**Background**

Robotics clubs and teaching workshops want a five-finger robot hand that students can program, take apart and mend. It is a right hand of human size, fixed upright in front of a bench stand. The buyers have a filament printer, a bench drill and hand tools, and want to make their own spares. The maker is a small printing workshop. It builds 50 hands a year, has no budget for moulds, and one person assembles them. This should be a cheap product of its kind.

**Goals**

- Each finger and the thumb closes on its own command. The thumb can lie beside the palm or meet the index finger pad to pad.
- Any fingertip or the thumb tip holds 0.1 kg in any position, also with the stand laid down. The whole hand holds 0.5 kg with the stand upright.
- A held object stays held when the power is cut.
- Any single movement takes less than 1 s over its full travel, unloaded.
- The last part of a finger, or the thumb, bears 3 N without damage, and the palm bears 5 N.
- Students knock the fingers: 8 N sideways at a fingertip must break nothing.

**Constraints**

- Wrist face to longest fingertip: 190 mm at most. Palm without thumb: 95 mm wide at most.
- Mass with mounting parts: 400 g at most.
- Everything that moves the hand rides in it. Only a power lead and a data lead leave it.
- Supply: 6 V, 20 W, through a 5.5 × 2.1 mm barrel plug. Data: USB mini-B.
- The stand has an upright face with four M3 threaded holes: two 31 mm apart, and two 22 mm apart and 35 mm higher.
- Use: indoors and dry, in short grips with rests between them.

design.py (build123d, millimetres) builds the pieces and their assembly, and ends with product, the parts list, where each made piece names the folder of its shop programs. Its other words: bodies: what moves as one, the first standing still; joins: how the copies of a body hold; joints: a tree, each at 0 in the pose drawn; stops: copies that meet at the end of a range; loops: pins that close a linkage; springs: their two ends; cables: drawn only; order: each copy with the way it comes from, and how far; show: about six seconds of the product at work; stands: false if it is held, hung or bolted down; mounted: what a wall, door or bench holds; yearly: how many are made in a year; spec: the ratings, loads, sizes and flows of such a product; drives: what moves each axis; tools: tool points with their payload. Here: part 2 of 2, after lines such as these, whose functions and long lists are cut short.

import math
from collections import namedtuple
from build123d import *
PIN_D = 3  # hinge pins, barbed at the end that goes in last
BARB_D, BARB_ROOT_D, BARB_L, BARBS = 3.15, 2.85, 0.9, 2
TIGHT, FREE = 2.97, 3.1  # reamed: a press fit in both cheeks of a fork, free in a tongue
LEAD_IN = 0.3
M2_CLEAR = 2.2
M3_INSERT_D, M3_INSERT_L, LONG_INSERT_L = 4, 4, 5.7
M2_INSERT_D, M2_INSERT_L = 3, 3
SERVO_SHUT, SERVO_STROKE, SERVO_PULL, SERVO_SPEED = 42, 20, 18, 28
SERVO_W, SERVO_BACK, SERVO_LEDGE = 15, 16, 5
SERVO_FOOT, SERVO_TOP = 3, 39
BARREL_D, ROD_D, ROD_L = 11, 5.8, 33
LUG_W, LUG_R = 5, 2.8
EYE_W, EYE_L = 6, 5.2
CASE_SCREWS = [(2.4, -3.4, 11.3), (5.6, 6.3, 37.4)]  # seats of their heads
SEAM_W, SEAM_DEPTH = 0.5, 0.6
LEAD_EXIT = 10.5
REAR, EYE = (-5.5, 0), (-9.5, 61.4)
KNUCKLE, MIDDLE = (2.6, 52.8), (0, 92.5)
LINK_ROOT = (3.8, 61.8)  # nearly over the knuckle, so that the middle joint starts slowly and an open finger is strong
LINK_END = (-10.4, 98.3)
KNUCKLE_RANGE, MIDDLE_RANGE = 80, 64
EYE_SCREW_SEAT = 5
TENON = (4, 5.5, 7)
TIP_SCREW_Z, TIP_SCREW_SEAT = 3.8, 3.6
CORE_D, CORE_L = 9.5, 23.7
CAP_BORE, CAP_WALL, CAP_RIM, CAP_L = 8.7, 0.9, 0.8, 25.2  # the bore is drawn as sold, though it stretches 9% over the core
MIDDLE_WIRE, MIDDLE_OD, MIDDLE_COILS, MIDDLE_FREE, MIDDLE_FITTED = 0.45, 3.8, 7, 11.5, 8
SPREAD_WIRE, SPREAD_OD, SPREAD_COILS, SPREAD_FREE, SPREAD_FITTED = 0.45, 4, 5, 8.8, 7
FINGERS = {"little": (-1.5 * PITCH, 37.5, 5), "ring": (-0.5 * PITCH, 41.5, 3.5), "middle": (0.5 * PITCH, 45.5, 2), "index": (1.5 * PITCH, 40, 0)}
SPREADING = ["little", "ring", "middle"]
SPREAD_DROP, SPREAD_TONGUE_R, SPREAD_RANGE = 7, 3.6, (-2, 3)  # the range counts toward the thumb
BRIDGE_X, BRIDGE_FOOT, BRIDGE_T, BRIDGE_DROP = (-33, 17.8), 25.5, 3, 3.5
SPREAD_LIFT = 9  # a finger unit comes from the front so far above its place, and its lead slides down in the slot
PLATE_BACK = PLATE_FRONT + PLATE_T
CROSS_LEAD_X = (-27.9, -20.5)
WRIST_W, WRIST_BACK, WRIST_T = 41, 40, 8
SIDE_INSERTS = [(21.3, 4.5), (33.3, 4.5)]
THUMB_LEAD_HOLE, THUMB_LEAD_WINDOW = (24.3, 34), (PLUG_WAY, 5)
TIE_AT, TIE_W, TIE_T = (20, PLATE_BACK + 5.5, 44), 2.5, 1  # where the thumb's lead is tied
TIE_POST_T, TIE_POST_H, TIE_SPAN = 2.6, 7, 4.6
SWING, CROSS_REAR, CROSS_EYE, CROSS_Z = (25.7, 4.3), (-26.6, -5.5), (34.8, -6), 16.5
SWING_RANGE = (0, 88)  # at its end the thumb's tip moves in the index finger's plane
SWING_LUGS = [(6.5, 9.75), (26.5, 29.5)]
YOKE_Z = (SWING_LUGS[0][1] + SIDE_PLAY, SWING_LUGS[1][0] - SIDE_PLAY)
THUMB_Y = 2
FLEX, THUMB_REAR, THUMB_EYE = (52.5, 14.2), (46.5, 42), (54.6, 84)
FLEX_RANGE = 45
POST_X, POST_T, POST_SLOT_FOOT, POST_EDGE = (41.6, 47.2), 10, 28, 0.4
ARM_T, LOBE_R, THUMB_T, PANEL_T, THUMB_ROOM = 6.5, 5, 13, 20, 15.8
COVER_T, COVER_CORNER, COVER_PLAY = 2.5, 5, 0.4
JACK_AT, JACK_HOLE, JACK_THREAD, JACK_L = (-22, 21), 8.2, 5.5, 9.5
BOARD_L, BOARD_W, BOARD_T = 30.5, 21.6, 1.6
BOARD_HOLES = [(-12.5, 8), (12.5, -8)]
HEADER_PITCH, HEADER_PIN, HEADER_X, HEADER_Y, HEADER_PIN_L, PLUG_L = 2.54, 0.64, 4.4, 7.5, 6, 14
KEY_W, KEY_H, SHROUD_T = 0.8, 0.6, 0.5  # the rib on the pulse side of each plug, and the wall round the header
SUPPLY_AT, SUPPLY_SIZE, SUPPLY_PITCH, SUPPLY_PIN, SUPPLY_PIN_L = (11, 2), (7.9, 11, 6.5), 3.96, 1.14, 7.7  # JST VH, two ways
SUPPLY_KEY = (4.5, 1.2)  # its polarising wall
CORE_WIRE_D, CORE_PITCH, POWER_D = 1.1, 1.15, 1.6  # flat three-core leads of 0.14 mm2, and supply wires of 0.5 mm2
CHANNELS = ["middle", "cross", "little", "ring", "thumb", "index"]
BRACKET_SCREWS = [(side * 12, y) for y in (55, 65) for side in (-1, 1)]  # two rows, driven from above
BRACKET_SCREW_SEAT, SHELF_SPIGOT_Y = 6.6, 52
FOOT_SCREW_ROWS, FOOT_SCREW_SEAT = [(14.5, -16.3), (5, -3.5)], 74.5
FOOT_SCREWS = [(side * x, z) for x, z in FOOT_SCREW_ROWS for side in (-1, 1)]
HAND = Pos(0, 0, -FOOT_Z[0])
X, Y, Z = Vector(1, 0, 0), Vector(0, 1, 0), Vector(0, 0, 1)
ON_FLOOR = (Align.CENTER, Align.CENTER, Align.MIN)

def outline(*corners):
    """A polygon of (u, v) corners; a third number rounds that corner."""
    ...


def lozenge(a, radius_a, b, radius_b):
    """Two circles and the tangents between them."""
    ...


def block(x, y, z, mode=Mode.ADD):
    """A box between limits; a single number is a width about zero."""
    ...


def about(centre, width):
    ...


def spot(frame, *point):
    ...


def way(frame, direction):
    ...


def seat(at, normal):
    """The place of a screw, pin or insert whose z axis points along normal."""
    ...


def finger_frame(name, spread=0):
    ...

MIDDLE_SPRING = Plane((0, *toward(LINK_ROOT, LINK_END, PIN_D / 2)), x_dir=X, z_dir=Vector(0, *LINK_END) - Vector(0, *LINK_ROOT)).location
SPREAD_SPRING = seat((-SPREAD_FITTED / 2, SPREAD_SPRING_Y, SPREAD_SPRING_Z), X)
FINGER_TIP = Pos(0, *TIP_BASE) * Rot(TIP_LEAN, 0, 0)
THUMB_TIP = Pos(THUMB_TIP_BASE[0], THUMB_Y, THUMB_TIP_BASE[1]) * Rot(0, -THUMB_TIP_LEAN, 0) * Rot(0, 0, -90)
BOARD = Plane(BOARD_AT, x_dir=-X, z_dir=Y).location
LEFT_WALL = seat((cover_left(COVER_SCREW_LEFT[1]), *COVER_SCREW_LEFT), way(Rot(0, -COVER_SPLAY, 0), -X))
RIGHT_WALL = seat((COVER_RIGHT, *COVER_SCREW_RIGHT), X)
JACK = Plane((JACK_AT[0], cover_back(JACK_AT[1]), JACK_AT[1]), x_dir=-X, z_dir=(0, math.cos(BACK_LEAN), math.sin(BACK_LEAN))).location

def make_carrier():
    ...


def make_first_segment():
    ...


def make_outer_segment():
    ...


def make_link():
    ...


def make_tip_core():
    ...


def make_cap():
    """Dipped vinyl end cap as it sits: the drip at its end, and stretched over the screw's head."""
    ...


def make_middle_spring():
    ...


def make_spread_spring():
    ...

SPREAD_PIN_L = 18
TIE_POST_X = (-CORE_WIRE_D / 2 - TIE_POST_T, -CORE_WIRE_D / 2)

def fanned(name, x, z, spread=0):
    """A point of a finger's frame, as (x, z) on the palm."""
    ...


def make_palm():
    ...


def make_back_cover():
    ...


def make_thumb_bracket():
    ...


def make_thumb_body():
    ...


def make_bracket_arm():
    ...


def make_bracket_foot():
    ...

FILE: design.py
# ---------------------------------------------------------------- bought pieces
def make_servo_case():
    half, barrel = SERVO_W / 2, BARREL_D / 2
    with BuildPart() as case:
        with BuildSketch(Plane.XY.offset(SERVO_FOOT)):
            add(outline((-barrel, 0), (barrel, 0), (barrel, SERVO_LEDGE), (half, SERVO_LEDGE, 0.6), (half, SERVO_BACK, 3),
                        (-half, SERVO_BACK, 3), (-half, SERVO_LEDGE, 0.6), (-barrel, SERVO_LEDGE)))
            Circle(barrel)
        extrude(amount=SERVO_TOP - SERVO_FOOT)
        with BuildSketch(Plane.YZ):
            Circle(LUG_R)
            Rectangle(2 * LUG_R, SERVO_FOOT, align=(Align.CENTER, Align.MIN))
        extrude(amount=LUG_W / 2, both=True)
        # seam of the two shells, along the barrel and round the lug
        block(SEAM_W, (-barrel, -barrel + SEAM_DEPTH), (SERVO_FOOT, SERVO_TOP), Mode.SUBTRACT)
        with BuildSketch(Plane.YZ):
            Rectangle(2 * LUG_R, 2 * SERVO_FOOT)
            add(lozenge((0, 0), LUG_R - SEAM_DEPTH / 2, (0, SERVO_FOOT), LUG_R - SEAM_DEPTH / 2), mode=Mode.SUBTRACT)
        extrude(amount=SEAM_W / 2, both=True, mode=Mode.SUBTRACT)
        with Locations((0, 0, SERVO_TOP)):
            Hole(ROD_D / 2 + 0.05, ROD_L - 2)
        with Locations(Plane.YZ):
            Cylinder(FREE / 2, LUG_W, mode=Mode.SUBTRACT)
        for at in CASE_SCREWS:
            with Locations(Plane(at, z_dir=X)):
                Cylinder(1.4, 5, align=ON_FLOOR, mode=Mode.SUBTRACT)
                Cylinder(0.6, 4, mode=Mode.SUBTRACT)
        block((CASE_SCREWS[1][0], half), (SERVO_LEDGE, CASE_SCREWS[1][1] + 1), (CASE_SCREWS[1][2] - 1, SERVO_TOP), Mode.SUBTRACT)
    return case.part


def make_servo_rod():
    """Origin at the eye."""
    with BuildPart() as rod:
        Box(EYE_W, EYE_W, EYE_L)
        chamfer(rod.edges().filter_by(Axis.X).group_by(Axis.Z)[-1], 0.6)
        with Locations((0, 0, -ROD_L)):
            Cylinder(ROD_D / 2, ROD_L - EYE_L / 2, align=ON_FLOOR)
        with Locations(Plane.YZ):
            Cylinder(FREE / 2, EYE_W, mode=Mode.SUBTRACT)
    return rod.part


def make_screw(d, length, head_d, head_h, socket=None):
    """A cap screw with a hexagon socket of that size, or a pan head with a cross recess."""
    with BuildPart() as screw:
        Cylinder(head_d / 2, head_h, align=ON_FLOOR)
        fillet(screw.edges().sort_by(Axis.Z)[-1], head_h * (0.1 if socket else 0.55))
        with Locations((0, 0, -length)):
            Cylinder(d / 2, length, align=ON_FLOOR)
        chamfer(screw.edges().sort_by(Axis.Z)[0], 0.12 * d)
        with BuildSketch(Plane.XY.offset(head_h)):
            if socket:
                RegularPolygon(socket / 2, 6, major_radius=False)
            else:
                Rectangle(0.5 * head_d, 0.12 * head_d)
                Rectangle(0.12 * head_d, 0.5 * head_d)
        extrude(amount=-0.55 * head_h, mode=Mode.SUBTRACT)
    return screw.part


def make_pin(length):
    """The barbs are at z = 0. They bite into the near cheek of the fork and keep the pin from backing out; the tongue's bore is too small for them to go on."""
    r, starts = PIN_D / 2, [LEAD_IN + k * BARB_L for k in range(BARBS)]
    with BuildPart() as pin:
        with BuildSketch(Plane.XZ):
            add(outline((0, 0), (r - LEAD_IN, 0), *(point for z in starts for point in ((BARB_ROOT_D / 2, z), (BARB_D / 2, z))),
                        (r, starts[-1] + BARB_L), (r, length - LEAD_IN), (r - LEAD_IN, length), (0, length)))
        revolve(axis=Axis.Z)
    return pin.part


def make_insert(d, outside, length):
    with BuildPart() as insert:
        with BuildSketch():
            Circle(outside / 2)
            Circle(d / 2, mode=Mode.SUBTRACT)
        extrude(amount=-length)
    return insert.part


def column(channel):
    """x of a channel's pins on the controller."""
    return HEADER_X - HEADER_PITCH * CHANNELS.index(channel)


HEADER_Z = BOARD_T + SHROUD_T + 0.1 + 1.5 * HEADER_PITCH
PLUG_Y = HEADER_Y + HEADER_PITCH / 2
SUPPLY_RISE = SUPPLY_SIZE[2] / 2 + 0.3


def make_controller():
    with BuildPart() as board:
        Box(BOARD_L, BOARD_W, BOARD_T, align=ON_FLOOR)
        with Locations(*((*hole, BOARD_T) for hole in BOARD_HOLES)):
            Hole(M2_CLEAR / 2)
        block((-2, 3), (-5, 0), (BOARD_T, BOARD_T + 1))  # microcontroller
        block((4, 8), (-5, -2.5), (BOARD_T, BOARD_T + 1.2))  # resonator
        block((-7, -4), (-8, -6), (BOARD_T, BOARD_T + 1.2))  # regulator
    return board.part


def make_usb_socket():
    """USB mini-B."""
    with BuildPart() as socket:
        block((-BOARD_L / 2 - 0.5, -BOARD_L / 2 + 8.5), 7.7, (BOARD_T, BOARD_T + 3.9))
        block((-BOARD_L / 2 - 0.5, -BOARD_L / 2 + 6), 6.9, (BOARD_T + 0.4, BOARD_T + 3.5), Mode.SUBTRACT)
        block((-BOARD_L / 2 + 0.5, -BOARD_L / 2 + 6), 5, (BOARD_T + 1.6, BOARD_T + 2.8))
    return socket.part


def make_header():
    """Angled header, 6 x 3 at 2.54 mm, in a shroud with a keyway for each plug."""
    left, right, top = column(CHANNELS[-1]) - HEADER_PITCH / 2, column(CHANNELS[0]) + HEADER_PITCH / 2, HEADER_Z + 1.5 * HEADER_PITCH + 0.1
    mouth = (PLUG_Y, PLUG_Y + HEADER_PIN_L)
    with BuildPart() as header:
        block((left - SHROUD_T, right + SHROUD_T), (PLUG_Y - 4.5, mouth[1]), (BOARD_T, top + KEY_H + SHROUD_T))
        block((left, right), mouth, (BOARD_T + SHROUD_T, top), Mode.SUBTRACT)
        for channel in CHANNELS:
            block(about(column(channel), KEY_W + 0.2), mouth, (top, top + KEY_H), Mode.SUBTRACT)
        with BuildSketch(Plane(((left + right) / 2, PLUG_Y, HEADER_Z), x_dir=X, z_dir=Y)):
            with GridLocations(HEADER_PITCH, HEADER_PITCH, len(CHANNELS), 3):
                Rectangle(HEADER_PIN, HEADER_PIN)
        extrude(amount=HEADER_PIN_L)
    return header.part


def make_plug():
    """Three-way servo plug, along z from its mouth."""
    with BuildPart() as plug:
        Box(HEADER_PITCH - 0.1, 3 * HEADER_PITCH, PLUG_L, align=ON_FLOOR)
        block(KEY_W, (-1.5 * HEADER_PITCH - KEY_H, 0), (0, PLUG_L))
        with BuildSketch():
            with GridLocations(1, HEADER_PITCH, 1, 3):
                Rectangle(HEADER_PIN - 0.04, HEADER_PIN - 0.04)  # sprung contacts
        extrude(amount=HEADER_PIN_L + 1, mode=Mode.SUBTRACT)
    return plug.part


def make_supply_header():
    """JST VH, two ways, side entry; along z from the face that the plug meets."""
    width, _, height = SUPPLY_SIZE
    wall = (-height / 2 - 0.1 - SUPPLY_KEY[1], -height / 2 - 0.1)
    with BuildPart() as header:
        block(width, (wall[0], SUPPLY_RISE), (-3.2, 0))
        block(SUPPLY_KEY[0], wall, (0, SUPPLY_PIN_L))
        with BuildSketch():
            with GridLocations(SUPPLY_PITCH, 1, 2, 1):
                Rectangle(SUPPLY_PIN, SUPPLY_PIN)
        extrude(amount=SUPPLY_PIN_L)
    return header.part


def make_supply_plug():
    """JST VH housing, two ways, along z from its mouth."""
    width, length, height = SUPPLY_SIZE
    with BuildPart() as plug:
        block(width, (-height / 2 - SUPPLY_KEY[1], height / 2), (0, length))
        block(SUPPLY_KEY[0] + 0.3, (-height, -height / 2), (0, length), Mode.SUBTRACT)
        with BuildSketch():
            with GridLocations(SUPPLY_PITCH, 1, 2, 1):
                Rectangle(SUPPLY_PIN - 0.04, SUPPLY_PIN - 0.04)  # sprung contacts
        extrude(amount=SUPPLY_PIN_L + 0.5, mode=Mode.SUBTRACT)
    return plug.part


def make_cable_tie():
    """Drawn tight round the post and the lead, with its tail cut off."""
    left, right = TIE_POST_X[0], CORE_WIRE_D / 2
    with BuildPart() as tie:
        with BuildSketch():
            with Locations(((left + right) / 2, 0)):
                RectangleRounded(right - left + 2 * TIE_T, TIE_SPAN + 2 * TIE_T, TIE_T)
                Rectangle(right - left, TIE_SPAN, mode=Mode.SUBTRACT)
        extrude(amount=TIE_W / 2, both=True)
        block((left - 3.6, left), 5, 4.7)
    return tie.part


def make_jack():
    """Panel socket for a 5.5 x 2.1 barrel plug. It enters the panel from behind with its lead on, and bears on it at z = 0."""
    with BuildPart() as jack:
        Cylinder(4, JACK_THREAD, align=ON_FLOOR)
        with Locations((0, 0, -5)):
            Cylinder(5, 5, align=ON_FLOOR)
        with Locations((0, 0, -JACK_L)):
            Cylinder(3.25, JACK_L - 5, align=ON_FLOOR)
        with BuildSketch(Plane.XY.offset(JACK_THREAD)):
            Circle(2.85)
            Circle(1, mode=Mode.SUBTRACT)
        extrude(amount=-9, mode=Mode.SUBTRACT)
    return jack.part


def make_jack_nut():
    with BuildPart() as nut:
        with BuildSketch():
            RegularPolygon(5, 6, major_radius=False)
            Circle(4, mode=Mode.SUBTRACT)
        extrude(amount=2)
    return nut.part


# ---------------------------------------------------------------- places in the product
FRAMES = {name: HAND * finger_frame(name) for name in FINGERS}
TIPS = [*(frame * FINGER_TIP for frame in FRAMES.values()), HAND * THUMB_TIP]
# each servo: its rear pin, its eye, and the way its pins lie
SERVOS = {
    **{name: (spot(f, 0, *REAR), spot(f, 0, *EYE), way(f, X)) for name, f in FRAMES.items()},
    "cross": (spot(HAND, *CROSS_REAR, CROSS_Z), spot(HAND, *CROSS_EYE, CROSS_Z), -Z),
    "thumb": (spot(HAND, THUMB_REAR[0], THUMB_Y, THUMB_REAR[1]), spot(HAND, THUMB_EYE[0], THUMB_Y, THUMB_EYE[1]), -Y),
}
CASES = {name: Plane(rear, x_dir=pin, z_dir=eye - rear).location for name, (rear, eye, pin) in SERVOS.items()}
RODS = {name: Plane(eye, x_dir=pin, z_dir=eye - rear).location for name, (rear, eye, pin) in SERVOS.items()}
FINGER_PIN_L, SWING_PIN_L, FLEX_PIN_L = 14, 22, 12
SUPPLY = HAND * BOARD * Plane((*SUPPLY_AT, BOARD_T + SUPPLY_RISE), x_dir=X, z_dir=Y).location
PLUGS = {c: HAND * BOARD * Plane((column(c), PLUG_Y, HEADER_Z), x_dir=X, z_dir=Y).location for c in CHANNELS}


def finger_pins(pivot):
    return [frame * seat((FINGER_PIN_L / 2, *pivot), -X) for frame in FRAMES.values()]


if __name__ == "__main__":
    carrier, first, outer, link = make_carrier(), make_first_segment(), make_outer_segment(), make_link()
    core, cap, middle_spring, spread_spring = make_tip_core(), make_cap(), make_middle_spring(), make_spread_spring()
    case, rod, case_screw, plug = make_servo_case(), make_servo_rod(), make_screw(1.2, 2, 2.4, 0.9), make_plug()
    pin, spread_pin = make_pin(FINGER_PIN_L), make_pin(SPREAD_PIN_L)
    m2_insert, m3_insert = make_insert(2, M2_INSERT_D, M2_INSERT_L), make_insert(3, M3_INSERT_D, M3_INSERT_L)
    long_insert = make_insert(3, M3_INSERT_D, LONG_INSERT_L)
    m2_screw, eye_screw, long_screw = make_screw(2, 6, 4, 1.6), make_screw(3, 12, 5.6, 2.4), make_screw(3, 14, 5.6, 2.4)
    cover_screw, bracket_screw = make_screw(3, 6, 5.5, 3, 2.5), make_screw(3, 12, 5.5, 3, 2.5)
    assembly = Compound(children=[
        HAND * make_palm(),  # Palm-1
        HAND * make_back_cover(),  # Back cover-1
        HAND * make_bracket_arm(),  # Bracket arm-1
        HAND * make_bracket_foot(),  # Bracket foot-1
        HAND * make_thumb_bracket(),  # Thumb bracket-1
        HAND * make_thumb_body(),  # Thumb body-1
        *[FRAMES[name] * carrier for name in SPREADING],  # Finger carrier
        *[frame * first for frame in FRAMES.values()],  # First segment
        *[frame * outer for frame in FRAMES.values()],  # Outer segment
        *[frame * link for frame in FRAMES.values()],  # Link
        *[frame * MIDDLE_SPRING * middle_spring for frame in FRAMES.values()],  # Middle spring
        *[FRAMES[name] * SPREAD_SPRING * spread_spring for name in SPREADING],  # Spread spring
        *[tip * core for tip in TIPS],  # Tip core
        *[tip * cap for tip in TIPS],  # Tip cap
        *[place * case for place in CASES.values()],  # Servo case
        *[place * rod for place in RODS.values()],  # Servo rod
        *[place * seat(at, X) * case_screw for place in CASES.values() for at in CASE_SCREWS],  # Servo case screw
        *[place * pin for pivot in (REAR, KNUCKLE, LINK_ROOT, MIDDLE, LINK_END) for place in finger_pins(pivot)],  # Finger pin
        *[FRAMES[name] * seat((0, 0.5, -SPREAD_DROP), Y) * spread_pin for name in SPREADING],  # Spread pin
        HAND * Pos(*SWING, SWING_LUGS[0][0] + 0.6) * make_pin(SWING_PIN_L),  # Swing pin-1
        HAND * seat((FLEX[0], THUMB_Y - FLEX_PIN_L / 2, FLEX[1]), Y) * make_pin(FLEX_PIN_L),  # Flexion pin-1
        HAND * seat((THUMB_REAR[0], THUMB_Y - POST_T / 2, THUMB_REAR[1]), Y) * make_pin(POST_T),  # Post pin-1
        *[frame * seat((EYE_SCREW_SEAT, *EYE), X) * eye_screw for frame in FRAMES.values()],  # Eye screw
        *[HAND * seat((*at, YOKE_Z[0]), -Z) * long_screw for at in (CROSS_REAR, CROSS_EYE)],  # Long screw
        HAND * seat((THUMB_EYE[0], THUMB_Y - THUMB_T / 2, THUMB_EYE[1]), -Y) * long_screw,  # Long screw-3
        *[HAND * seat((x, FOOT_SCREW_SEAT, z), Y) * long_screw for x, z in FOOT_SCREWS],  # Long screw
        *[tip * seat((TIP_SCREW_SEAT, 0, TIP_SCREW_Z), X) * m2_screw for tip in TIPS],  # M2 screw
        *[HAND * BOARD * Pos(*hole, BOARD_T) * m2_screw for hole in BOARD_HOLES],  # M2 screw
        *[tip * seat((TENON[0] / 2, 0, TIP_SCREW_Z), X) * m2_insert for tip in TIPS],  # M2 insert
        *[HAND * BOARD * Pos(*hole, 0) * m2_insert for hole in BOARD_HOLES],  # M2 insert
        *[HAND * wall * cover_screw for wall in (LEFT_WALL, RIGHT_WALL)],  # Cover screw
        *[HAND * wall * Pos(0, 0, -COVER_T) * m3_insert for wall in (LEFT_WALL, RIGHT_WALL)],  # M3 insert
        *[HAND * seat((WRIST_W / 2, *at), X) * m3_insert for at in SIDE_INSERTS],  # M3 insert
        *[HAND * Pos(*at, BRACKET_SCREW_SEAT) * bracket_screw for at in BRACKET_SCREWS],  # Bracket screw
        *[HAND * Pos(*at, 0) * long_insert for at in BRACKET_SCREWS],  # Bracket insert
        HAND * BOARD * make_controller(),  # Controller-1
        HAND * BOARD * make_usb_socket(),  # USB socket-1
        HAND * BOARD * make_header(),  # Header-1
        *[place * plug for place in PLUGS.values()],  # Plug
        SUPPLY * make_supply_header(),  # Supply header-1
        SUPPLY * make_supply_plug(),  # Supply plug-1
        HAND * Pos(*TIE_AT) * make_cable_tie(),  # Cable tie-1
        HAND * JACK * Pos(0, 0, -COVER_T) * make_jack(),  # Power socket-1
        HAND * JACK * make_jack_nut(),  # Socket nut-1
    ])


# ---------------------------------------------------------------- product
def printed(folder):
    return {"folder": folder, "material": "PETG", "finish": "#1d1e22 plastic"}


def hinge_pin(length):
    return {"bought": f"barbed hinge pin for plastics, {PIN_D} x {length}, stainless steel", "material": "stainless steel 303", "finish": "steel", "grams": round(0.056 * length, 2)}


def forming_screw(length, finish):
    return {"bought": f"thread-forming pan head screw DIN 7500 C M3x{length}", "material": "steel", "finish": finish, "grams": round(0.35 + 0.055 * length, 1),
            "threads": [{"male": True, "d": 3, "pitch": -0.5, "from": [0, 0, 0], "to": [0, 0, -length]}]}


SERVO = "micro linear servo actuator PQ12-R, 6 V 0.55 A, 30:1, stroke 20, 18 N, with position potentiometer"
CONTROLLER = "six-channel USB servo controller board, 5 to 16 V logic, 6 V 4 A servo rail"
POWER_SOCKET = "DC barrel socket 5.5 x 2.1, M8 panel type, fitted from behind, with nut, 12 V 5 A"
PIECES = {
    "Palm": printed("palm"),
    "Back cover": printed("back_cover"),
    "Bracket arm": printed("bracket_arm"),
    "Bracket foot": printed("bracket_foot"),
    "Thumb bracket": printed("thumb_bracket"),
    "Thumb body": printed("thumb_body"),
    "Finger carrier": printed("finger_carrier"),
    "First segment": printed("first_segment"),
    "Outer segment": printed("outer_segment"),
    "Link": printed("link"),
    "Tip core": printed("tip_core"),
    "Middle spring": {"folder": "middle_spring", "material": "spring steel", "finish": "steel"},
    "Spread spring": {"folder": "spread_spring", "material": "spring steel", "finish": "steel"},
    "Tip cap": {"bought": f"dipped vinyl rubber end cap, {CAP_BORE} bore x 23, 70 Shore A", "material": "soft vinyl rubber", "finish": "#08080a glossy plastic", "grams": 0.9},
    "Servo case": {"bought": SERVO, "material": "glass-filled nylon", "finish": "#202124 plastic", "grams": 17},
    "Servo rod": {"bought": SERVO, "material": "glass-filled nylon", "finish": "#2a2b2f plastic", "grams": 1.9},
    "Servo case screw": {"bought": SERVO, "material": "steel", "finish": "nickel", "grams": 0.05},
    "Finger pin": hinge_pin(FINGER_PIN_L),
    "Spread pin": hinge_pin(SPREAD_PIN_L),
    "Swing pin": hinge_pin(SWING_PIN_L),
    "Flexion pin": hinge_pin(FLEX_PIN_L),
    "Post pin": hinge_pin(POST_T),
    "Eye screw": forming_screw(12, "steel"),
    "Long screw": forming_screw(14, "blackened steel"),
    "M2 screw": {"bought": "ISO7045 M2x6"},
    "M2 insert": {"bought": "INSERT M2x3"},
    "M3 insert": {"bought": "INSERT M3x4"},
    "Bracket insert": {"bought": f"INSERT M3x{LONG_INSERT_L}"},
    # the cover and bracket screws are set with a thread lock that suits plastics
    "Cover screw": {"bought": "ISO4762 M3x6", "finish": "blackened steel"},
    "Bracket screw": {"bought": "ISO4762 M3x12", "finish": "blackened steel"},
    "Controller": {"bought": CONTROLLER, "material": "FR4", "finish": "green plastic", "grams": 2.6},
    "USB socket": {"bought": CONTROLLER, "material": "brass", "finish": "nickel", "grams": 0.6},
    "Header": {"bought": CONTROLLER, "material": "nylon", "finish": "black plastic", "grams": 1.6},
    "Supply header": {"bought": CONTROLLER, "material": "nylon", "finish": "white plastic", "grams": 0.6},
    "Plug": {"bought": "keyed servo plug, 3 ways at 2.54 mm, 3 A, with crimp contacts", "material": "nylon", "finish": "black plastic", "grams": 0.4},
    "Supply plug": {"bought": "JST VH plug, 2 ways at 3.96 mm, 10 A, keyed, with latch and crimp contacts", "material": "nylon", "finish": "white plastic", "grams": 0.7},
    "Cable tie": {"bought": "nylon tie wrap, 2.5 wide, cut off after tightening", "material": "nylon", "finish": "black plastic", "grams": 0.3},
    "Power socket": {"bought": POWER_SOCKET, "material": "nylon", "finish": "black plastic", "grams": 2.5,
                     "threads": [{"male": True, "d": 8, "pitch": 0.75, "from": [0, 0, 0], "to": [0, 0, JACK_THREAD]}]},
    "Socket nut": {"bought": POWER_SOCKET, "material": "brass", "finish": "nickel", "grams": 0.6,
                   "threads": [{"male": False, "d": 8, "pitch": 0.75, "from": [0, 0, 0], "to": [0, 0, 2]}]},
}
BODIES = {"palm": ["Palm-1"], "thumb bracket": ["Thumb bracket-1", "Post pin-1", "Long screw-2"], "thumb": ["Thumb body-1", "Flexion pin-1", "Long screw-3"]}
JOINS = [["Cable tie-1", "Palm-1", "tie"], ["Swing pin-1", "Palm-1", "press"], ["Post pin-1", "Thumb bracket-1", "press"], ["Flexion pin-1", "Thumb body-1", "press"],
         *([f"M3 insert-{k}", "Palm-1", "press"] for k in (1, 2, 3, 4)), *([f"M2 insert-{k}", "Palm-1", "press"] for k in (6, 7)),
         *([f"Bracket insert-{k}", "Bracket arm-1", "press"] for k in (1, 2, 3, 4)),
         *([part, "Controller-1", "solder"] for part in ("USB socket-1", "Header-1", "Supply header-1")),
         *([f"Plug-{k + 1}", "Header-1", "press"] for k in range(len(CHANNELS))), ["Supply plug-1", "Supply header-1", "press"]]
JOINTS, LOOPS, STOPS, SPRINGS, DRIVES, TOOLS = [], [], [], [], [], []
SERVO_RATED = 8  # N, at the servo's best efficiency


def put(copies, comes_from=None, travel=30):
    step = {"put": copies if isinstance(copies, list) else [copies]}
    return step if comes_from is None else {**step, "from": comes_from, "travel": travel}


def hinge(name, on, moves, at, axis, travel=None):
    JOINTS.append({"name": name, "type": "hinge", "on": on, "moves": moves, "at": at, "axis": axis, **({"range": travel} if travel else {})})


def servo_copies(name):
    k = list(SERVOS).index(name) + 1
    return [f"Servo case-{k}", f"Servo rod-{k}", f"Servo case screw-{2 * k - 1}", f"Servo case screw-{2 * k}"]


def add_servo(name, joint, anchor, moved):
    """The servo rocks on its rear pin in anchor; its rod's eye closes the loop on moved and so drives joint."""
    rear, eye, pin = SERVOS[name]
    case, rod, *screws = servo_copies(name)
    driven = next(j for j in JOINTS if j["name"] == joint)
    BODIES[f"{name} servo"], BODIES[f"{name} rod"] = [case, *screws], [rod]
    hinge(f"{name} servo rock", anchor, f"{name} servo", rear, pin)
    drawn = (eye - rear).length
    JOINTS.append({"name": f"{name} servo stroke", "type": "slide", "on": f"{name} servo", "moves": f"{name} rod", "at": eye, "axis": (eye - rear).normalized(),
                   "range": [round(SERVO_SHUT - drawn, 2), round(SERVO_SHUT + SERVO_STROKE - drawn, 2)]})
    LOOPS.append({"between": [f"{name} rod", moved], "at": eye, "axis": pin})
    ends = [Vertex(*eye).rotate(Axis(driven["at"], driven["axis"]), angle).center() - rear for angle in driven["range"]]
    # torque at the shortest lever of the range, speed as the mean over the stroke
    lever = min(abs((rear - driven["at"]).cross(end.normalized()).dot(driven["axis"])) for end in ends) / 1000
    seconds = abs(ends[1].length - ends[0].length) / SERVO_SPEED
    DRIVES.append({"joint": joint, "by": [case, rod], "rated": round(SERVO_RATED * lever, 3), "peak": round(SERVO_PULL * lever, 3),
                   "speed": round((driven["range"][1] - driven["range"][0]) / seconds), "brake": False})


def add_tip(k, body, holder):
    """Fingertip k on its segment; gives the steps that fit it."""
    tip = TIPS[k - 1]
    BODIES[body] += [f"M2 insert-{k}", f"Tip core-{k}", f"M2 screw-{k}", f"Tip cap-{k}"]
    JOINS.extend([[f"M2 insert-{k}", holder, "press"], [f"Tip cap-{k}", f"Tip core-{k}", "press"]])
    # The thumb needs up to 10 N when quite shut, and its swing up to 12 N when it lies level and wide open: over rated, under peak.
    TOOLS.append({"on": f"Tip cap-{k}", "at": spot(tip, 0, 0, CORE_L - CORE_D / 2), "payload_kg": 0.1})
    return [put(holder), put(f"M2 insert-{k}", way(tip, X), 10), put(f"Tip core-{k}", way(tip, Z), 10), put(f"M2 screw-{k}", way(tip, X), 10), put(f"Tip cap-{k}", way(tip, Z))]


def add_finger(k, name):
    """Bodies, joints and springs of finger k; gives the steps that build it on its carrier."""
    frame = FRAMES[name]
    side, up = way(frame, X), way(frame, Z)
    rear_pin, knuckle_pin, root_pin, middle_pin, end_pin = (f"Finger pin-{k + len(FINGERS) * row}" for row in range(5))
    base, carrier = (f"{name} carrier", f"Finger carrier-{k}") if name in SPREADING else ("palm", "Palm-1")
    first, outer = f"{name} first segment", f"{name} outer segment"
    BODIES.setdefault(base, [carrier]).extend([rear_pin, knuckle_pin, root_pin])
    BODIES[first] = [f"First segment-{k}", f"Eye screw-{k}"]
    BODIES[outer] = [f"Outer segment-{k}", middle_pin, end_pin]
    BODIES[f"{name} link"] = [f"Link-{k}", f"Middle spring-{k}"]
    JOINS.extend([*([pin, carrier, "press"] for pin in (rear_pin, knuckle_pin, root_pin)), *([pin, f"Outer segment-{k}", "press"] for pin in (middle_pin, end_pin))])
    if name in SPREADING:
        # one spring in a window of both pieces centres the finger; pushed from either side, it yields up to a stop
        hinge(f"{name} spread", "palm", base, spot(frame, 0, BRIDGE_T, -SPREAD_DROP), Y, list(SPREAD_RANGE))
        JOINS.append([f"Spread pin-{k}", "Palm-1", "press"])
        STOPS.extend({"joint": f"{name} spread", "at": end, "between": [carrier, "Palm-1"]} for end in SPREAD_RANGE)
        SPRINGS.append({"copy": f"Spread spring-{k}", "from": [base, spot(frame * SPREAD_SPRING, 0, 0, 0)], "to": ["palm", spot(frame * SPREAD_SPRING, 0, 0, SPREAD_FITTED)], "window": True})
    hinge(f"{name} knuckle", base, first, spot(frame, 0, *KNUCKLE), side, [0, KNUCKLE_RANGE])
    hinge(f"{name} middle joint", first, outer, spot(frame, 0, *MIDDLE), side, [0, MIDDLE_RANGE])
    hinge(f"{name} link pivot", outer, f"{name} link", spot(frame, 0, *LINK_END), side)
    LOOPS.append({"between": [f"{name} link", base], "at": spot(frame, 0, *LINK_ROOT), "axis": side})
    SPRINGS.append({"copy": f"Middle spring-{k}", "from": [f"{name} link", spot(frame * MIDDLE_SPRING, 0, 0, MIDDLE_FITTED)],
                    "to": [f"{name} link", spot(frame * MIDDLE_SPRING, 0, 0, 0)]})
    add_servo(name, f"{name} knuckle", base, first)
    return [
        {"group": f"{name} finger", "steps": [
            put(f"First segment-{k}"), {"group": f"{name} tip", "steps": add_tip(k, outer, f"Outer segment-{k}")}, put(f"@{name} tip", up), put(middle_pin, side, 20),
            {"group": f"{name} sprung link", "steps": [put(f"Link-{k}"), put(f"Middle spring-{k}", side, 10)]}, put(f"@{name} sprung link", -Y, 35), put(end_pin, side, 20)]},
        put(f"@{name} finger", -Y, 35), put([knuckle_pin, root_pin], side, 20), put(servo_copies(name), -Y, 35), put(rear_pin, side, 20), put(f"Eye screw-{k}", side, 20)]


FINGER_STEPS = {name: add_finger(k, name) for k, name in enumerate(FINGERS, 1)}
hinge("thumb swing", "palm", "thumb bracket", spot(HAND, *SWING, CROSS_Z), -Z, list(SWING_RANGE))
hinge("thumb flexion", "thumb bracket", "thumb", spot(HAND, FLEX[0], THUMB_Y, FLEX[1]), -Y, [-FLEX_RANGE, 0])
add_servo("cross", "thumb swing", "palm", "thumb bracket")
add_servo("thumb", "thumb flexion", "thumb bracket", "thumb")

ORDER = [
    put("Palm-1"), put("M3 insert-1", way(LEFT_WALL, Z), 10), put("M3 insert-2", X, 10), put(["M3 insert-3", "M3 insert-4"], X, 10), put(["M2 insert-6", "M2 insert-7"], Y),
    *FINGER_STEPS["index"],
    *(put(f"Spread spring-{k}", way(FRAMES[name], Z), 15) for k, name in enumerate(SPREADING, 1)),
    *(step for k, name in reversed(list(enumerate(SPREADING, 1))) for step in (
        {"group": f"{name} unit", "steps": [put(f"Finger carrier-{k}"), *FINGER_STEPS[name]]},
        {"put": [f"@{name} unit"], "path": [way(FRAMES[name], Z) * SPREAD_LIFT, Y * -45]}, put(f"Spread pin-{k}", -Y))),
    {"group": "thumb", "steps": [*add_tip(5, "thumb", "Thumb body-1"), put(servo_copies("thumb"), way(CASES["thumb"], -Y)), put("Long screw-3", -Y, 20),
                                 put("Thumb bracket-1", -X), put(["Flexion pin-1", "Post pin-1"], -Y, 20)]},
    put("@thumb", X, 40), put("Swing pin-1", -Z), put(servo_copies("cross"), -Y), put(["Long screw-1", "Long screw-2"], -Z),
    put(["Controller-1", "USB socket-1", "Header-1", "Supply header-1"], Y), put(["M2 screw-6", "M2 screw-7"], Y), *(put(f"Plug-{k + 1}", Z, 15) for k in range(len(CHANNELS))),
    {"put": ["Cable tie-1"], "in_place": "tied"},
    {"group": "cover", "steps": [put("Back cover-1"), put("Power socket-1", way(JACK, -Z), 20), put("Socket nut-1", way(JACK, Z), 20)]},
    put("Supply plug-1", Z, 15), put("@cover", Y, 45), put("Cover screw-1", way(LEFT_WALL, Z), 10), put("Cover screw-2", X, 10),
    {"group": "bracket", "steps": [put("Bracket arm-1"), put([f"Bracket insert-{k}" for k in (1, 2, 3, 4)], Z, 10),
                                   put("Bracket foot-1", Y, 10), put([f"Long screw-{k}" for k in (4, 5, 6, 7)], Y, 20)]},
    put("@bracket", -Z, 15), put([f"Bracket screw-{k}" for k in (1, 2, 3, 4)], Z, 20),
]

CORES = {-1: "black plastic", 0: "#d8283c plastic", 1: "white plastic"}  # by their row on the header: ground, 6 V, pulse
ARCH_TOPS = {"cross": 50, "little": 56.5, "ring": 53, "middle": 55, "index": 49.5, "thumb": 54}
RISER_Y = PLATE_BACK + 3.8
THUMB_LEAD_Z, THUMB_LEAD_SAG = 36, (31.5, 33.4)
POWER_LOOP, POWER_LOOP_R = (-21, 41), 7


def on(body, frame, point, direction):
    return [body, spot(frame, *point), way(frame, Vector(direction).normalized())]


def arch(x, y, z, channel, row):
    """A wire that rises behind the back plate at x, y, z, arches over and drops into its plug."""
    end = spot(HAND.inverse() * PLUGS[channel], 0, -row * HEADER_PITCH, PLUG_L)
    return [on("palm", HAND, (x, y, z), Z), on("palm", HAND, ((x + end.X) / 2, (y + end.Y) / 2, ARCH_TOPS[channel]), X * (end.X - x)), on("palm", HAND, end, -Z)]


def finger_wire(name, row):
    base, shift = f"{name} carrier" if name in SPREADING else "palm", row * CORE_PITCH
    x, z = fanned(name, shift, 4.2)
    return [on(f"{name} servo", CASES[name], (shift, LEAD_EXIT, SERVO_FOOT), -Z), on(base, FRAMES[name], (shift, 9, 0), Y),
            on("palm", FRAMES[name], (shift, PLATE_BACK - 0.5, 0.2), Y), *arch(x, RISER_Y, z, name, row)]


def thumb_wire(row):
    shift, (hole_x, hole_z), (tie_x, tie_y, tie_z) = row * CORE_PITCH, THUMB_LEAD_HOLE, TIE_AT
    return [on("thumb servo", CASES["thumb"], (0, LEAD_EXIT + shift, SERVO_FOOT), -Z),
            on("thumb bracket", HAND, (POST_X[0], THUMB_Y, THUMB_LEAD_Z - shift), (-1, 0, -0.2)),
            on("thumb bracket", HAND, (THUMB_LEAD_SAG[0], THUMB_Y, THUMB_LEAD_SAG[1] - shift), -X),
            on("palm", HAND, (hole_x, 9.5, hole_z + 0.5 - shift), Y), on("palm", HAND, (hole_x, PLATE_BACK - 0.5, hole_z - shift), Y),
            on("palm", HAND, (tie_x, tie_y + shift, tie_z - TIE_W / 2), Z), *arch(tie_x, tie_y + shift, tie_z + TIE_POST_H / 2, "thumb", row)]


def cross_wire(row):
    shift = row * CORE_PITCH
    slot_x, riser_x = CROSS_LEAD_X[0] + 1, JACK_AT[0] + 6 + shift
    return [on("cross servo", CASES["cross"], (shift, LEAD_EXIT, SERVO_FOOT), -Z), on("palm", HAND, (slot_x, 8.6, CROSS_Z - shift), Y),
            on("palm", HAND, (slot_x, PLATE_BACK - 1, CROSS_Z - 1 - shift), Y), on("palm", HAND, (slot_x + 4.5, RISER_Y - 0.8, CROSS_Z - 1.5 - shift), X),
            on("palm", HAND, (riser_x, RISER_Y, CROSS_Z + 6), Z), *arch(riser_x, RISER_Y, 43, "cross", row)]


def power_wire(row):
    """From the socket's tag round a service loop, which lets the cover be held well off while the plug goes on or comes off."""
    (x, z), side = POWER_LOOP, 2 * row + 1
    r, end = POWER_LOOP_R + side * POWER_D / 1.8, spot(HAND.inverse() * SUPPLY, -side * SUPPLY_PITCH / 2, 0, SUPPLY_SIZE[1])
    loop = [((x - r, 29.2, z), Z), ((x, 28.6, z + r), X), ((x + r, 28.4, z), -Z), ((x, 26, z - r), -X), ((x - r, 26, z + 2), Z), ((x + 2, 26.8, z + r + 4), X)]
    return [on("palm", HAND * JACK, (side * SUPPLY_PITCH / 4, 3, 1 - COVER_T - JACK_L), Y), *(on("palm", HAND, *point) for point in loop),
            on("palm", HAND, (end.X, end.Y, z), -Z), on("palm", HAND, end, -Z)]


CABLES = [
    *({"d": CORE_WIRE_D, "finish": finish, "through": way_of_wire} for row, finish in CORES.items()
      for way_of_wire in (*(finger_wire(name, row) for name in FINGERS), thumb_wire(row), cross_wire(row))),
    *({"d": POWER_D, "finish": CORES[row], "through": power_wire(row)} for row in (-1, 0)),
]


def knuckles(*angles):
    return {f"{name} knuckle": angle for name, angle in zip(FINGERS, angles)}


product = {
    "name": "Five-finger linkage robot hand",
    "yearly": 50,
    "pieces": PIECES,
    "bodies": BODIES,
    "joins": JOINS,
    "joints": JOINTS,
    "loops": LOOPS,
    "stops": STOPS,
    "springs": SPRINGS,
    "drives": DRIVES,
    "tools": TOOLS,
    # Rails: 6 V, 4 A from an outside supply, by the 5 A power socket, two 0.5 mm2 wires of some 100 mm and a keyed 10 A plug to the
    #   controller's servo rail; 5 V, 30 mA from USB for the controller's logic. The grounds are common. The fuse, and the switch
    #   that stops all six motors, belong to the outside supply.
    # Motors: each servo holds its own H-bridge and position potentiometer and draws 0.55 A stalled, 3.3 A for all six, which
    #   socket, wires, plug and rail bear without a time limit. Each has one flat three-core lead (ground, 6 V, pulse) and a keyed
    #   3 A plug on the header: channel 0 middle, 1 cross, 2 little, 3 ring, 4 thumb, 5 index.
    # Holding: a servo at its set point draws no motor current, and its screw holds 9 N. The servos report nothing back, so the
    #   host must end a grip's travel at the object: one that is left stalled exceeds its 20% duty.
    # There are no brakes, fans, touch sensors or stop button.
    "cables": CABLES,
    "order": ORDER,
    "show": [
        {"move": {"thumb flexion": -FLEX_RANGE}, "seconds": 0.8},
        {"move": knuckles(*[KNUCKLE_RANGE] * 4), "seconds": 1},
        {"move": knuckles(0, 0, 0, 0), "seconds": 0.8},
        {"move": {"thumb swing": SWING_RANGE[1]}, "seconds": 0.8},
        {"move": {**knuckles(75, 65, 35, 44), "thumb flexion": -25}, "seconds": 1.2},  # thumb and index pinch, pad to pad
        {"move": {**knuckles(0, 0, 0, 0), "thumb flexion": -FLEX_RANGE}, "seconds": 0.8},
        {"move": {"thumb swing": 0, "thumb flexion": 0}, "seconds": 0.8},
    ],
    "stands": False,
    "mounted": ["Bracket foot-1"],
    # 18 N at the rod gives 2.4 N at an open fingertip and 3.1 N at one half closed; the loads below bear on the segments, nearer the knuckle.
    "spec": {"grams": 347, "volts": 6, "watts": 20,
             "loads": [{"on": "Outer segment-3", "newtons": 3, "way": [0, 1, 0]}, {"on": "Outer segment-4", "newtons": 3, "way": [0, 1, 0]},
                       {"on": "Thumb body-1", "newtons": 3, "way": [1, 0, 0]}, {"on": "Palm-1", "newtons": 5, "way": [0, 0, -1]}]},
}
